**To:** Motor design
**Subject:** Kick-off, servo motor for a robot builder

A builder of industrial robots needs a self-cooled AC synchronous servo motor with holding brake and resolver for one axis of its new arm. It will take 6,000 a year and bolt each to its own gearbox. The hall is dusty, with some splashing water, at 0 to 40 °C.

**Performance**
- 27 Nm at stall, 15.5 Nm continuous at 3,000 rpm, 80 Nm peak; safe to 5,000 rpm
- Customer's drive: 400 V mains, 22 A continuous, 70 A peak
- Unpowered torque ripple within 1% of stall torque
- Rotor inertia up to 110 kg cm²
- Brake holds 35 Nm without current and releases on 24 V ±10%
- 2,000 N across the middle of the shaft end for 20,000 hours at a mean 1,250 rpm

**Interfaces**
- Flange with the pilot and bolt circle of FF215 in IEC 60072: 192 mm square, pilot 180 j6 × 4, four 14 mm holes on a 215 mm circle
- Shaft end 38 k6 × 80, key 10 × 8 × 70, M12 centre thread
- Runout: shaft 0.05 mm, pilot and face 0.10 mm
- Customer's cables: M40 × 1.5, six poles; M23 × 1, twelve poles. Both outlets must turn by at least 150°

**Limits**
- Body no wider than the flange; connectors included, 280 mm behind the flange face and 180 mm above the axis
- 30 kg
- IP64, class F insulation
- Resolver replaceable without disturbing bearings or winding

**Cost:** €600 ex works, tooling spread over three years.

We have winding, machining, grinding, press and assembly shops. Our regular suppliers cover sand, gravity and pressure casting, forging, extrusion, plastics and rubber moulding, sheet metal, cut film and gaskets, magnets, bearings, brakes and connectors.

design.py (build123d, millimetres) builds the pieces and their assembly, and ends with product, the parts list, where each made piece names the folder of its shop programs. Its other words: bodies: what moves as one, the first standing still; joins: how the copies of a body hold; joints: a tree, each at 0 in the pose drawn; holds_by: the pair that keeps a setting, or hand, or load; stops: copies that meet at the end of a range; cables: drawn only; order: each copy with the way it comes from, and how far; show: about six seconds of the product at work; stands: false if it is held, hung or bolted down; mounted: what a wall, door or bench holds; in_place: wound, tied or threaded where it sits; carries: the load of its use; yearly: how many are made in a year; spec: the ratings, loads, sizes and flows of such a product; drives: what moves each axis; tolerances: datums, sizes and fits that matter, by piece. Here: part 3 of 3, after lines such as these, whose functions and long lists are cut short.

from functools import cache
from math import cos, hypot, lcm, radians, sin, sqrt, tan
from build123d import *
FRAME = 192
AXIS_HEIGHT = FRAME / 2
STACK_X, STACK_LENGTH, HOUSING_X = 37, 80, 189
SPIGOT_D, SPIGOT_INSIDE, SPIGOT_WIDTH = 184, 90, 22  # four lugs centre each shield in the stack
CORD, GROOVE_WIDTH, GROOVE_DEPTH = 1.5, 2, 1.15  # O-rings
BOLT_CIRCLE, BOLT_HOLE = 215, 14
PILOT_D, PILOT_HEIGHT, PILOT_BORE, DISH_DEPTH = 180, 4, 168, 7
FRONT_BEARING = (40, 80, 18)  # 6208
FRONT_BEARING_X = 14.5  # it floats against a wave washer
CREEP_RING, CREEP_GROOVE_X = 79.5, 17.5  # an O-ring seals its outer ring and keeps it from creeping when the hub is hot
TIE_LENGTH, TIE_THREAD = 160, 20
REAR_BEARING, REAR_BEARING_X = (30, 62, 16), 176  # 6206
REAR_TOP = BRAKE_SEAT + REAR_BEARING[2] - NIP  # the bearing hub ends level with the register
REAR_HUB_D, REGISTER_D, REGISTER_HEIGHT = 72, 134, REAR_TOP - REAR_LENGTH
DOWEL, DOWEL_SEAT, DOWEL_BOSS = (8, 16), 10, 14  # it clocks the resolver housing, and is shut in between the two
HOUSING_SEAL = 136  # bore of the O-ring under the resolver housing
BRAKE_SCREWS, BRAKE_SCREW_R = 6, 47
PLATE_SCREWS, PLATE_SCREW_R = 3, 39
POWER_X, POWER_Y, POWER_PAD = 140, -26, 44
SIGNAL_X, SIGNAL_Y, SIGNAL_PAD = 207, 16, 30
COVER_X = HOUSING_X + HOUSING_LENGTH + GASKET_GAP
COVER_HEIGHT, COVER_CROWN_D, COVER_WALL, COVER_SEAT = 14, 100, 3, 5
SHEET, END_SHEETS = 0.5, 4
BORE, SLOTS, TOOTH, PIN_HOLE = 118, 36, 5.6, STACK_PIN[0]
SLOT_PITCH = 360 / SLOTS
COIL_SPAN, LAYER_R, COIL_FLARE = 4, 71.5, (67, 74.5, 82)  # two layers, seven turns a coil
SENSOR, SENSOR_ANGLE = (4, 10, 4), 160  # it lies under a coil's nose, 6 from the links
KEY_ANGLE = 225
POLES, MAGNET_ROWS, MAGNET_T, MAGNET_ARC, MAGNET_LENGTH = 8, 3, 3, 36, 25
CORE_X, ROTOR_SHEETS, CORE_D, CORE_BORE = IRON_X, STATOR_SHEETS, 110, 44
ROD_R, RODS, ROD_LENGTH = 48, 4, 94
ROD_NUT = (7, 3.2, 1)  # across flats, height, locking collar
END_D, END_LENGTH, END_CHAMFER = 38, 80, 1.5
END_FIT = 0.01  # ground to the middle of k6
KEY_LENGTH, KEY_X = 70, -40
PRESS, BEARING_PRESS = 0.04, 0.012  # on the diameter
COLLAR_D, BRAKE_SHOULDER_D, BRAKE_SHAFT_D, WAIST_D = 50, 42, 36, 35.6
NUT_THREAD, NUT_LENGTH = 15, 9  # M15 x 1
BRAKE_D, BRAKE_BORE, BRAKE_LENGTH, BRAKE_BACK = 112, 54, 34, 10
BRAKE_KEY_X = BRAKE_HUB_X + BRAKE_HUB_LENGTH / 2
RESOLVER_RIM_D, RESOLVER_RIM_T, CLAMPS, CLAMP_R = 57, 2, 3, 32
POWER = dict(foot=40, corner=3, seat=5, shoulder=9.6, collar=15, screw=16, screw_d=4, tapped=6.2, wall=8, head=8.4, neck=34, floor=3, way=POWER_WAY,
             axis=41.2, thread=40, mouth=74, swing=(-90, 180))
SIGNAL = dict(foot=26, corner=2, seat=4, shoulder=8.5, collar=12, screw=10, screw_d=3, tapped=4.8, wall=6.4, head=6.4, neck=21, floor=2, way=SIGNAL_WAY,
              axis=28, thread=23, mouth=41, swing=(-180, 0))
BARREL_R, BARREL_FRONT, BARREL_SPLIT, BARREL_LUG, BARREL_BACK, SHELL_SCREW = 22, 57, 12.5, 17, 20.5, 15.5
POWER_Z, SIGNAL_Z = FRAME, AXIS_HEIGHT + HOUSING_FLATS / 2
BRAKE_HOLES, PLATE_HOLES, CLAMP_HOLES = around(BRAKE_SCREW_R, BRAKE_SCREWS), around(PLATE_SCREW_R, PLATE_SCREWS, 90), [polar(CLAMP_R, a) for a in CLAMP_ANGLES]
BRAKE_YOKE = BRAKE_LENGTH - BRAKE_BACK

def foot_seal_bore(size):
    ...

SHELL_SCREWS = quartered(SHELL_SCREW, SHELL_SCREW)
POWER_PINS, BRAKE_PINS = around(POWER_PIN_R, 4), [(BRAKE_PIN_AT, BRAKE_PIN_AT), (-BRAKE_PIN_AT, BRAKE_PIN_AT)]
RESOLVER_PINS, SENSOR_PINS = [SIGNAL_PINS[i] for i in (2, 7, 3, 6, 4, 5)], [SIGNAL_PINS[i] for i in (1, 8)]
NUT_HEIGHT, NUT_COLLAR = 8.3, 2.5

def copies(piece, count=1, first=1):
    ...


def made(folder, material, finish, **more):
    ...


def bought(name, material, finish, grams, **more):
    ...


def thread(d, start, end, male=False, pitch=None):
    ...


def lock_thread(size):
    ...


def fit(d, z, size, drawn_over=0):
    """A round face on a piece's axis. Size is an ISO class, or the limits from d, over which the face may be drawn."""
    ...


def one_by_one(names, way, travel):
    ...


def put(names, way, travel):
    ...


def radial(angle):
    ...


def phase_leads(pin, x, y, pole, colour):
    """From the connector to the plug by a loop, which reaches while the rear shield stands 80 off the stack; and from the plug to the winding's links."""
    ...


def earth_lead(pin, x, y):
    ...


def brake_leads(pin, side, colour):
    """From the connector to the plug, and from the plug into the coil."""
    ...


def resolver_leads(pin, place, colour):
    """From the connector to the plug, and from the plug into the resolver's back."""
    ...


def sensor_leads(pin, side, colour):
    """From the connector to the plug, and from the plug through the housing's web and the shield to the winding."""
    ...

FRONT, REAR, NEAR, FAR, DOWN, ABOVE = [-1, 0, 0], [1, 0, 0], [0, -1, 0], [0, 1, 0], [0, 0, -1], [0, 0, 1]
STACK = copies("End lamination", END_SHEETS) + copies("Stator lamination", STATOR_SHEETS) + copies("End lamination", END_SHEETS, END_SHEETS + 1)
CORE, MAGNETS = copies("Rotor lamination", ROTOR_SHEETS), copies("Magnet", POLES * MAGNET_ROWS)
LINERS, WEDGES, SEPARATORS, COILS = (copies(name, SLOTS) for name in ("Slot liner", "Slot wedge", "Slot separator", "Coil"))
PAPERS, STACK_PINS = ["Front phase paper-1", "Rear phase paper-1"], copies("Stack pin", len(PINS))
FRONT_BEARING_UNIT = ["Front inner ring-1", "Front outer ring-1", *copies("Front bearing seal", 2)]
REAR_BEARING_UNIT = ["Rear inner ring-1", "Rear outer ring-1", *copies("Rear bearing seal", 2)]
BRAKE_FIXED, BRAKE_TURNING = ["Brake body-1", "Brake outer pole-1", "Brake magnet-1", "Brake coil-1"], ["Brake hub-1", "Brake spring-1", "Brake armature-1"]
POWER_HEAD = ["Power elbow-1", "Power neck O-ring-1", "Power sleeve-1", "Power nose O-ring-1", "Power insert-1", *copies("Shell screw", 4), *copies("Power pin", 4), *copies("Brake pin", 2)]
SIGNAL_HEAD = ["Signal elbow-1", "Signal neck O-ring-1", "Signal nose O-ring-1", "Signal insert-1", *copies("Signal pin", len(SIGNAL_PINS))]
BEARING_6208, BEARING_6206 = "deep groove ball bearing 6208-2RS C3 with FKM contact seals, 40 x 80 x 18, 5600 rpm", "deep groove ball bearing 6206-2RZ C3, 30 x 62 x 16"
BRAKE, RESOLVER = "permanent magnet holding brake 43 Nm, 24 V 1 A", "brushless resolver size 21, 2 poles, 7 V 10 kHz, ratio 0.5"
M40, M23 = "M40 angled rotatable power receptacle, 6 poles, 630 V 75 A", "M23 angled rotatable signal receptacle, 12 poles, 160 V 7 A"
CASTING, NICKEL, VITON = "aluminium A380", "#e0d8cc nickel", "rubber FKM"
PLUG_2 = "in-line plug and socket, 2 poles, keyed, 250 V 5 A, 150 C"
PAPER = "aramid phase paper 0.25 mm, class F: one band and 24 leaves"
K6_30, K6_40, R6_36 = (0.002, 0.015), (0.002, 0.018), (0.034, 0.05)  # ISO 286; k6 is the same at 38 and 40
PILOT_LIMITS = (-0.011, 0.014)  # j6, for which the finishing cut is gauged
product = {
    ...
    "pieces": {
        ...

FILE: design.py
        "Bearing plate": made("bearing_plate", "steel DC01", "zinc steel"),
        # A coil is 61 g of wire, and 7 g of resin that fills the room between its turns.
        "Coil": bought("enamelled copper wire 1.0 mm, grade 2, class 200: 7 turns of 4 strands, impregnated with polyester-imide resin", "copper", "copper", 68),
        "Front phase paper": bought(PAPER, "aramid paper", "#efe6cc plastic", 7, flexible=True),
        "Rear phase paper": bought(PAPER, "aramid paper", "#efe6cc plastic", 7, flexible=True),
        "Stack pin": bought("slotted spring pin ISO 13337 8 x 100, bright", "spring steel", "steel", 13),
        "Stator varnish": bought("polyester-imide impregnating resin, class F", "polyester resin", "#a8a69c steel", 7),
        "Joint sealant": bought("anaerobic flange sealant, demountable, 150 C", "methacrylate resin", "#3a3226 plastic", 0.5),
        "Winding links": bought("glass-sleeved enamelled copper wire with a crimped star point", "copper", "#d9b36a plastic", 70),
        "Temperature sensor": bought("KTY84-130 temperature sensor with reinforced insulation to IEC 61800-5-1: two PTFE sleeves and a silicone-glass sleeve over body and leads, tested at 4 kV", "glass fibre", "white plastic", 1),
        "Magnet": bought("NdFeB arc magnet N38UH, R58 x R55 x 25, 36 degrees", "NdFeB", "nickel", 20),
        "Bandage": bought("glass fibre banding tape with epoxy, class F", "glass fibre", "#c9b27c plastic", 19),
        "Key": bought("parallel key DIN 6885 A 10 x 8 x 70", "steel", "steel", 42),
        "Brake key": bought("parallel key DIN 6885 A 10 x 8 x 22", "steel", "steel", 12),
        "Resolver key": bought("parallel key DIN 6885 A 5 x 5 x 12", "steel", "steel", 2),
        "Front inner ring": bought(BEARING_6208, "steel", "steel", 110),
        "Front outer ring": bought(BEARING_6208, "steel", "steel", 250),
        "Front bearing seal": bought(BEARING_6208, "steel", "#1746b4 plastic", 5),
        "Rear inner ring": bought(BEARING_6206, "steel", "steel", 60),
        "Rear outer ring": bought(BEARING_6206, "steel", "steel", 134),
        "Rear bearing seal": bought(BEARING_6206, "steel", "#1746b4 plastic", 3),
        "Bore circlip": bought("circlip DIN 472 80 x 2.5", "spring steel", "blackened steel", 25, flexible=True),
        "Shaft circlip": bought("circlip DIN 471 30 x 1.5", "spring steel", "blackened steel", 3, flexible=True),
        "Wave washer": bought("wave spring washer 79 x 69 x 0.8 for an 80 mm bore, 4 waves, 300 N at 2 mm", "spring steel", "blackened steel", 7, flexible=True),
        "Brake shim": bought("shim ring DIN 988 36 x 45, 0.2 to 0.8 thick as measured", "spring steel", "steel", 2),
        "Brake body": bought(BRAKE, "steel", "zinc steel", 1000, threads=[thread(6, [x, y, BRAKE_LENGTH], [x, y, BRAKE_YOKE]) for x, y in BRAKE_HOLES]),
        "Brake outer pole": bought(BRAKE, "steel", "zinc steel", 365),
        "Brake magnet": bought(BRAKE, "NdFeB", "blackened steel", 33),
        "Brake coil": bought(BRAKE, "copper", "copper", 300),
        "Brake hub": bought(BRAKE, "steel", "steel", 390),
        "Brake spring": bought(BRAKE, "spring steel", "blackened steel", 40),
        "Brake armature": bought(BRAKE, "steel", "steel", 265),
        "Resolver stator": bought(RESOLVER, "stainless steel", "stainless steel", 130),
        "Resolver winding": bought(RESOLVER, "copper", "copper", 70),
        "Resolver rotor": bought(RESOLVER, "steel", "steel", 85),
        "Power base": bought(M40, "zinc", NICKEL, 55, threads=[lock_thread(POWER)]),
        "Power elbow": bought(M40, "zinc", NICKEL, 200, threads=[thread(4, [-BARREL_SPLIT, y, POWER["axis"] + z], [8, y, POWER["axis"] + z]) for y, z in SHELL_SCREWS]),
        "Power sleeve": bought(M40, "zinc", NICKEL, 170),
        "Power insert": bought(M40, "PA6", "#5a1424 plastic", 25),
        "Power pin": bought(M40, "brass", "gold", 4),
        "Brake pin": bought(M40, "brass", "gold", 1),
        "Power neck O-ring": bought(M40, VITON, "black rubber", 0.3),
        "Power nose O-ring": bought(M40, VITON, "black rubber", 1),
        "Shell screw": bought(M40, "steel", "#606064 steel", 2.5, threads=[thread(4, [0, 0, 0], [0, 0, -20], True)]),
        "Signal base": bought(M23, "zinc", "zinc steel", 18, threads=[lock_thread(SIGNAL)]),
        "Signal elbow": bought(M23, "zinc", "zinc steel", 85),

        "Signal insert": bought(M23, "PBT-GF30", "black plastic", 5),
        "Signal pin": bought(M23, "brass", "gold", 0.2),
        "Signal neck O-ring": bought(M23, VITON, "black rubber", 0.2),
        "Signal nose O-ring": bought(M23, VITON, "black rubber", 0.4),
        "Brake plug": bought(PLUG_2, "PBT-GF30", "white plastic", 2),
        "Sensor plug": bought(PLUG_2, "PBT-GF30", "white plastic", 2),
        "Resolver plug": bought("in-line plug and socket, 6 poles, keyed, 125 V 2 A, 150 C", "PBT-GF30", "black plastic", 2),
        "Phase plug": bought("in-line plug and socket, 3 poles, keyed, for 4 mm2, 630 V 30 A, 65 A peak, 180 C", "PPS-GF40", "black plastic", 14),
        "Earth terminal": bought("crimp ring terminal DIN 46234 5-6", "copper", "tin", 2),
        "Earth lock washer": bought("serrated lock washer DIN 6798 A 5.3", "spring steel", "zinc steel", 0.3),
        "Lifting eye": bought("lifting eye bolt DIN 580 M8", "steel", "zinc steel", 60, threads=[thread(8, [0, 0, 0], [0, 0, -13], True)]),
        "Eye spacer": bought("spacer ring 8.4 x 15 x 4", "steel", "blackened steel", 4),
        "Gasket stop": bought("small washer ISO 7092 M5", "steel", "zinc steel", 0.3),
        "Housing O-ring": {"bought": f"ORING {HOUSING_SEAL}x{CORD}", "material": VITON},
        "Bearing O-ring": {"bought": f"ORING {CREEP_RING}x{CORD}", "material": VITON},
        "Housing dowel": {"bought": f"ISO2338 {DOWEL[0]}x{DOWEL[1]}"},
        "Power foot O-ring": {"bought": f"ORING {foot_seal_bore(POWER)}x{CORD}", "material": VITON},
        "Signal foot O-ring": {"bought": f"ORING {foot_seal_bore(SIGNAL)}x{CORD}", "material": VITON},
        # All screws but the earth's come with a patch of thread-locker; the tie screws take 15 Nm.
        "Tie screw": {"bought": f"ISO4762 M8x{TIE_LENGTH}", "finish": "zinc steel"},
        "Housing screw": {"bought": "ISO4762 M5x40", "finish": "zinc steel"},
        "Cover screw": {"bought": "ISO4762 M5x16", "finish": "zinc steel"},
        "Plate screw": {"bought": "ISO4762 M5x10"},
        "Earth screw": {"bought": "ISO4762 M5x12"},
        "Brake screw": {"bought": "ISO4762 M6x12"},
        "Rotor rod": {"bought": f"ROD M4x{ROD_LENGTH}", "finish": "stainless steel"},
        "Rod nut": bought("all-metal lock nut DIN 980 V M4", "stainless steel", "stainless steel", 1, threads=[thread(4, [0, 0, 0], [0, 0, sum(ROD_NUT[1:])])]),
        "Clamp screw": {"bought": "ISO4762 M3x10"},
        "Synchro clamp": bought("synchro clamp for M3, 9 across, step 0.3", "stainless steel", "stainless steel", 1.3),
        "Power foot screw": {"bought": "ISO4762 M4x10", "finish": "#707074 steel"},
        "Signal foot screw": {"bought": "ISO4762 M3x8", "finish": "zinc steel"},
        "Power swivel stop": bought(M40, "steel", "blackened steel", 0.2, threads=[thread(3, [0, 0, 0], [0, 0, -4], True)]),
        "Signal swivel stop": bought(M23, "steel", "blackened steel", 0.2, threads=[thread(3, [0, 0, 0], [0, 0, -4], True)]),
        "Shaft nut": bought("self-locking slotted round nut GUK M15 x 1 with nylon insert", "steel", "zinc steel", 14,
                            threads=[thread(NUT_THREAD, [0, 0, 0], [0, 0, NUT_HEIGHT - NUT_COLLAR], pitch=1)]),
        "Lead bush": bought("slit silicone lead-through bush for a 12 x 5.5 slot", "silicone", "black rubber", 0.5),
        "Grommet": bought("silicone grommet, bore 9, for an 11.5 hole in a 4 mm wall", "silicone", "black rubber", 0.6),
        "Power lead sleeve": bought("silicone lead-through sleeve, bore 23, for a 25 mm hole", "silicone", "black rubber", 0.8),
        "Signal lead sleeve": bought("silicone lead-through sleeve, bore 13, for a 15 mm hole", "silicone", "black rubber", 0.4),
    },
    "tolerances": {
        "Shaft": {"features": [fit(END_D, KEY_X, K6_40, END_FIT), fit(FRONT_BEARING[0], FRONT_BEARING_X + FRONT_BEARING[2] / 2, K6_40, BEARING_PRESS),
                               fit(BRAKE_SHAFT_D, BRAKE_KEY_X, R6_36, PRESS), fit(REAR_BEARING[0], REAR_BEARING_X + REAR_BEARING[2] / 2, K6_30, BEARING_PRESS)]},
        "Front shield": {"features": [fit(PILOT_D, -PILOT_HEIGHT / 2, PILOT_LIMITS), fit(SPIGOT_D, STACK_X + SHEET, "h8")]},
        "Rear shield": {"features": [fit(SPIGOT_D, -SHEET, "h8"), {"at": [0, -(REAR_HUB_D + REAR_BEARING[1]) / 4, REAR_TOP], "place": 0.05}]},
    },
    "bodies": {
        "frame": ["Front shield-1"],
        "rotor": ["Shaft-1", "Key-1", "Brake key-1", "Resolver key-1", *CORE, *MAGNETS, *copies("End plate", 2), *copies("Rotor rod", RODS), *copies("Rod nut", RODS), "Bandage-1", *copies("Bandage ring", 2),
                  "Front inner ring-1", "Rear inner ring-1", "Shaft circlip-1", "Brake shim-1", *BRAKE_TURNING, "Resolver rotor-1", "Shaft nut-1"],
        "power head": POWER_HEAD,
        "signal head": SIGNAL_HEAD,
    },
    "joins": [
        # Bonding varnish joins the sheets; the impregnating resin holds liners, wedges, separators, coils, paper and sensor.
        *[[a, b, "glue"] for a, b in zip(STACK, STACK[1:])],
        # The spring pins bear on the bare punched edge of every sheet, and in both shields.
        *[[piece, pin, "press"] for pin in STACK_PINS for piece in (*STACK, "Front shield-1", "Rear shield-1")],
        *[[liner, "Stator lamination-1", "glue"] for liner in LINERS],
        *[[cap, liner, "glue"] for caps in (WEDGES, SEPARATORS) for cap, liner in zip(caps, LINERS)],
        *[[COILS[i], WEDGES[i - COIL_SPAN // 2], "glue"] for i in range(SLOTS)],
        *[[paper, "Coil-2", "glue"] for paper in PAPERS],
        ["Winding links-1", "Coil-1", "glue"], ["Temperature sensor-1", COILS[round(SENSOR_ANGLE / SLOT_PITCH)], "glue"],
        ["Stator varnish-1", "Stator lamination-64", "glue"], ["Label-1", "Stator varnish-1", "glue"],
        # The sealant only seals: the tie screws hold the shields, which come off again
        ["Joint sealant-1", STACK[0], "glue"], ["Joint sealant-2", STACK[-1], "glue"],
        *[[sheet, "Shaft-1", "press"] for sheet in CORE],
        *[[magnet, CORE[(2 * (i // POLES) + 1) * ROTOR_SHEETS // (2 * MAGNET_ROWS)], "glue"] for i, magnet in enumerate(MAGNETS)],
        ["Bandage-1", "Magnet-9", "glue"], ["Bandage ring-1", "Bandage-1", "glue"], ["Bandage ring-2", "Bandage-1", "glue"],
        # The keys are gripped by P9 keyways, drawn at the keys' width
        ["Key-1", "Shaft-1", "press"], ["Brake key-1", "Shaft-1", "press"], ["Resolver key-1", "Shaft-1", "press"], ["Brake hub-1", "Shaft-1", "press"],
        ["Front inner ring-1", "Shaft-1", "press"], ["Rear inner ring-1", "Shaft-1", "press"], ["Housing dowel-1", "Rear shield-1", "press"],
        ["Bore circlip-1", "Front shield-1", "snap"], ["Shaft circlip-1", "Shaft-1", "snap"],
        *[[name, "Rear shield-1", "snap"] for name in ("Lead bush-1", "Power lead sleeve-1")],
        *[[name, "Resolver housing-1", "snap"] for name in ("Grommet-1", "Signal lead sleeve-1")],
        # A dab of silicone adhesive keeps each plug's socket clear of the rotor.
        ["Brake plug-1", "Rear shield-1", "glue"], ["Phase plug-1", "Winding links-1", "glue"],
        *[[name, "Resolver housing-1", "glue"] for name in ("Sensor plug-1", "Resolver plug-1")],
    ],
    "joints": [
        {"name": "shaft", "type": "hinge", "on": "frame", "moves": "rotor", "at": [0, 0, AXIS_HEIGHT], "axis": REAR},
        {"name": "power swivel", "type": "hinge", "on": "frame", "moves": "power head", "at": [POWER_X, POWER_Y, POWER_Z], "axis": ABOVE, "range": POWER["swing"],
         "holds_by": ["Power neck O-ring-1", "Power base-1"]},
        # The rear shield keeps the signal connector from swinging toward the front.
        {"name": "signal swivel", "type": "hinge", "on": "frame", "moves": "signal head", "at": [SIGNAL_X, SIGNAL_Y, SIGNAL_Z], "axis": ABOVE, "range": SIGNAL["swing"],
         "holds_by": ["Signal neck O-ring-1", "Signal base-1"]},
    ],
    "stops": [*[{"joint": "power swivel", "at": end, "between": ["Power elbow-1", "Power swivel stop-1"]} for end in POWER["swing"]],
              *[{"joint": "signal swivel", "at": end, "between": ["Signal elbow-1", "Signal swivel stop-1"]} for end in SIGNAL["swing"]]],
    "drives": [{"joint": "shaft", "by": ["Coil-1", "Magnet-9"], "rated": 15.5, "peak": 80, "speed": 3000 * 6, "brake": True}],
    # The motor has no board: its inverter stands in a cabinet, and the leads end at the two connectors.
    # Phases U, V, W: from the inverter (600 V link, 19 A at stall, 63 A peak) by three 3.6 mm pins of the M40 connector and 4 mm2 leads, through a keyed plug, to the winding's links.
    # The pins lie as in the M40 size 1.5 plug: V between the brake's two, U and W at the sides, earth opposite V.
    # Earth: the fourth 3.6 mm pin, 4 mm2, to a ring terminal on a screw of its own in the rear shield; from there by the two spring pins to every stator sheet and the front shield.
    # Brake: 24 V 1 A from the inverter's brake output by the two 2 mm pins, 0.5 mm2, and a keyed plug. It holds without current.
    # Resolver: 7 V 10 kHz from the inverter's feedback input; exciter, sine and cosine pairs on six pins of the M23 connector, by a keyed plug.
    # Temperature sensor: 2 mA from the same input, on two more pins, by a keyed plug; reinforced insulation parts it from the winding.
    # The fuses, the current limit and the stop button are in the cabinet. The button takes the torque off at the inverter and drops the brake's supply.
    "cables": [
        *phase_leads(POWER_PINS[2], 1, 7.6, -1, "brown"), *phase_leads(POWER_PINS[1], 7, 2, 0, "black"), *phase_leads(POWER_PINS[0], 1, -2, 1, "grey"), earth_lead(POWER_PINS[3], -4, -7.6),
        *brake_leads(BRAKE_PINS[0], 1, "red"), *brake_leads(BRAKE_PINS[1], -1, "blue"),
        *[cable for i, colour in enumerate(("red", "black", "yellow", "blue", "white", "brown")) for cable in resolver_leads(RESOLVER_PINS[i], i - 2.5, colour)],
        *sensor_leads(SENSOR_PINS[0], 1, "brown"), *sensor_leads(SENSOR_PINS[1], -1, "white"),
    ],
    "order": [
        {"put": ["Front shield-1"]},
        put(["Bore circlip-1"], FRONT, 30), put(["Wave washer-1"], REAR, 40), put(["Bearing O-ring-1"], REAR, 40),
        {"group": "stator", "steps": [
            # The stack is built to its length and baked, and the pins are pressed through it.
            {"put": STACK[:1]}, *one_by_one(STACK[1:], REAR, 5), put(STACK_PINS, REAR, 100),
            put(LINERS, REAR, 90), put(SEPARATORS, REAR, 90), put(WEDGES, REAR, 90), *[{"put": [coil], "in_place": "wound"} for coil in COILS],
            *[{"put": [paper], "in_place": "tied"} for paper in PAPERS], {"put": ["Winding links-1"], "in_place": "tied"}, put(["Temperature sensor-1"], REAR, 20),
            # The laced stator takes 260 g of resin in a dip, with its pins and joint faces covered, and cures for 3 hours at 150 C.
            {"put": ["Stator varnish-1"], "in_place": "poured"}, put(["Phase plug-1"], REAR, 20), {"put": ["Joint sealant-1"], "in_place": "poured"}]},
        # Pressed home on its pins, the stator stays down against the magnets' pull.
        put(["@stator"], REAR, 40),
        {"group": "rotor unit", "steps": [
            {"put": ["Shaft-1"]},
            {"group": "core", "steps": [
                {"put": ["End plate-1"]}, *one_by_one(CORE, REAR, 5), put(["End plate-2"], REAR, 20),
                put(copies("Rotor rod", RODS), REAR, 110), put(copies("Rod nut", RODS), REAR, 20)]},
            put(["@core"], REAR, 210),
            # A comb sets the middle row of magnets between the outer two.
            *[put([magnet], radial(KEY_ANGLE + i * 360 / POLES), 20) for i, magnet in enumerate(MAGNETS)],
            {"put": ["Bandage-1"], "in_place": "wound"}, put(["Bandage ring-1"], FRONT, 130), put(["Bandage ring-2"], REAR, 130),
            # The shim is picked from the measured shaft and brake. With the brake's hub on, the rotor is balanced.
            put(FRONT_BEARING_UNIT, FRONT, 120), put(["Brake shim-1"], REAR, 120), put(["Brake key-1", "Resolver key-1"], radial(KEY_ANGLE), 60), put(BRAKE_TURNING, REAR, 120),
            {"group": "rear end", "steps": [
                {"put": ["Rear shield-1"]}, put(["Housing dowel-1"], REAR, 20), put(["Power lead sleeve-1"], ABOVE, 30),
                put(["Power foot O-ring-1"], ABOVE, 20), put(["Power base-1"], ABOVE, 20), put(copies("Power foot screw", 4), ABOVE, 30),
                put(POWER_HEAD, ABOVE, 40), put(["Power swivel stop-1"], REAR, 20),
                # Earth and brake are connected in the open shield.
                put(["Earth terminal-1"], FRONT, 70), put(["Earth lock washer-1"], FRONT, 70), put(["Earth screw-1"], FRONT, 70),
                put(BRAKE_FIXED, FRONT, 70), put(copies("Brake screw", BRAKE_SCREWS), REAR, 30), put(["Brake plug-1"], FRONT, 70)]},
            put(["@rear end"], REAR, 130),
            # With the rear bearing clamped, a cranked feeler checks the brake's gap through the shield's open mouth.
            put(REAR_BEARING_UNIT, REAR, 70), put(["Shaft circlip-1"], REAR, 50), put(["Bearing plate-1"], REAR, 50), put(copies("Plate screw", PLATE_SCREWS), REAR, 50)]},
        # The unit goes in on guides at both ends of its shaft. 80 short of home it stops: the phase plug is mated in the open, and the sensor's plug is passed through its slot.
        {"put": ["Joint sealant-2"], "in_place": "poured"}, put(["@rotor unit"], REAR, 240), put(copies("Tie screw", 4), REAR, 180), put(["Lead bush-1"], REAR, 30),
        put(copies("Eye spacer", 2), REAR, 30), put(copies("Lifting eye", 2), REAR, 30),
        put(["Housing O-ring-1"], REAR, 50), put(["Resolver housing-1"], REAR, 60), put(copies("Housing screw", 4), REAR, 60), put(["Grommet-1"], REAR, 40),
        put(["Resolver rotor-1"], REAR, 40), put(["Shaft nut-1"], REAR, 20), put(["Resolver stator-1", "Resolver winding-1"], REAR, 40),
        put(copies("Synchro clamp", CLAMPS), REAR, 20), put(copies("Clamp screw", CLAMPS), REAR, 20),
        put(["Signal lead sleeve-1"], ABOVE, 30), put(["Signal foot O-ring-1"], ABOVE, 30), put(["Signal base-1"], ABOVE, 30), put(copies("Signal foot screw", 4), ABOVE, 30),
        put(SIGNAL_HEAD, ABOVE, 30), put(["Signal swivel stop-1"], NEAR, 20), put(["Sensor plug-1", "Resolver plug-1"], REAR, 40),
        put(["Cover gasket-1"], REAR, 20), put(copies("Gasket stop", 4), REAR, 20), put(["Resolver cover-1"], REAR, 20), put(copies("Cover screw", 4), REAR, 30),
        put(["Key-1"], radial(KEY_ANGLE), 20), put(["Label-1"], ABOVE, 10),
    ],
    "show": [{"move": {"shaft": 180}, "seconds": 1.2}, {"move": {"shaft": -90}, "seconds": 1.2}, {"move": {"shaft": 1080}, "seconds": 3.6, "steady": True}],
    "stands": False,
    "mounted": ["Front shield-1"],
    # The front bearing lasts 20,000 hours under this load at a servo's mean speed of 1250 rpm, and under 1500 N at a steady 3000 rpm.
    "carries": [{"on": ["Shaft-1"], "newtons": 2000}],
    "spec": {"grams": 24000, "size": [END_LENGTH + COVER_X + COVER_HEIGHT, FRAME, None], "ip": 64,
             "mates": [["Front shield-1", f"PCD {BOLT_CIRCLE}"], ["Shaft-1", "M12"]],
             "loads": [{"joint": "shaft", "newton_metres": 80}]},
}
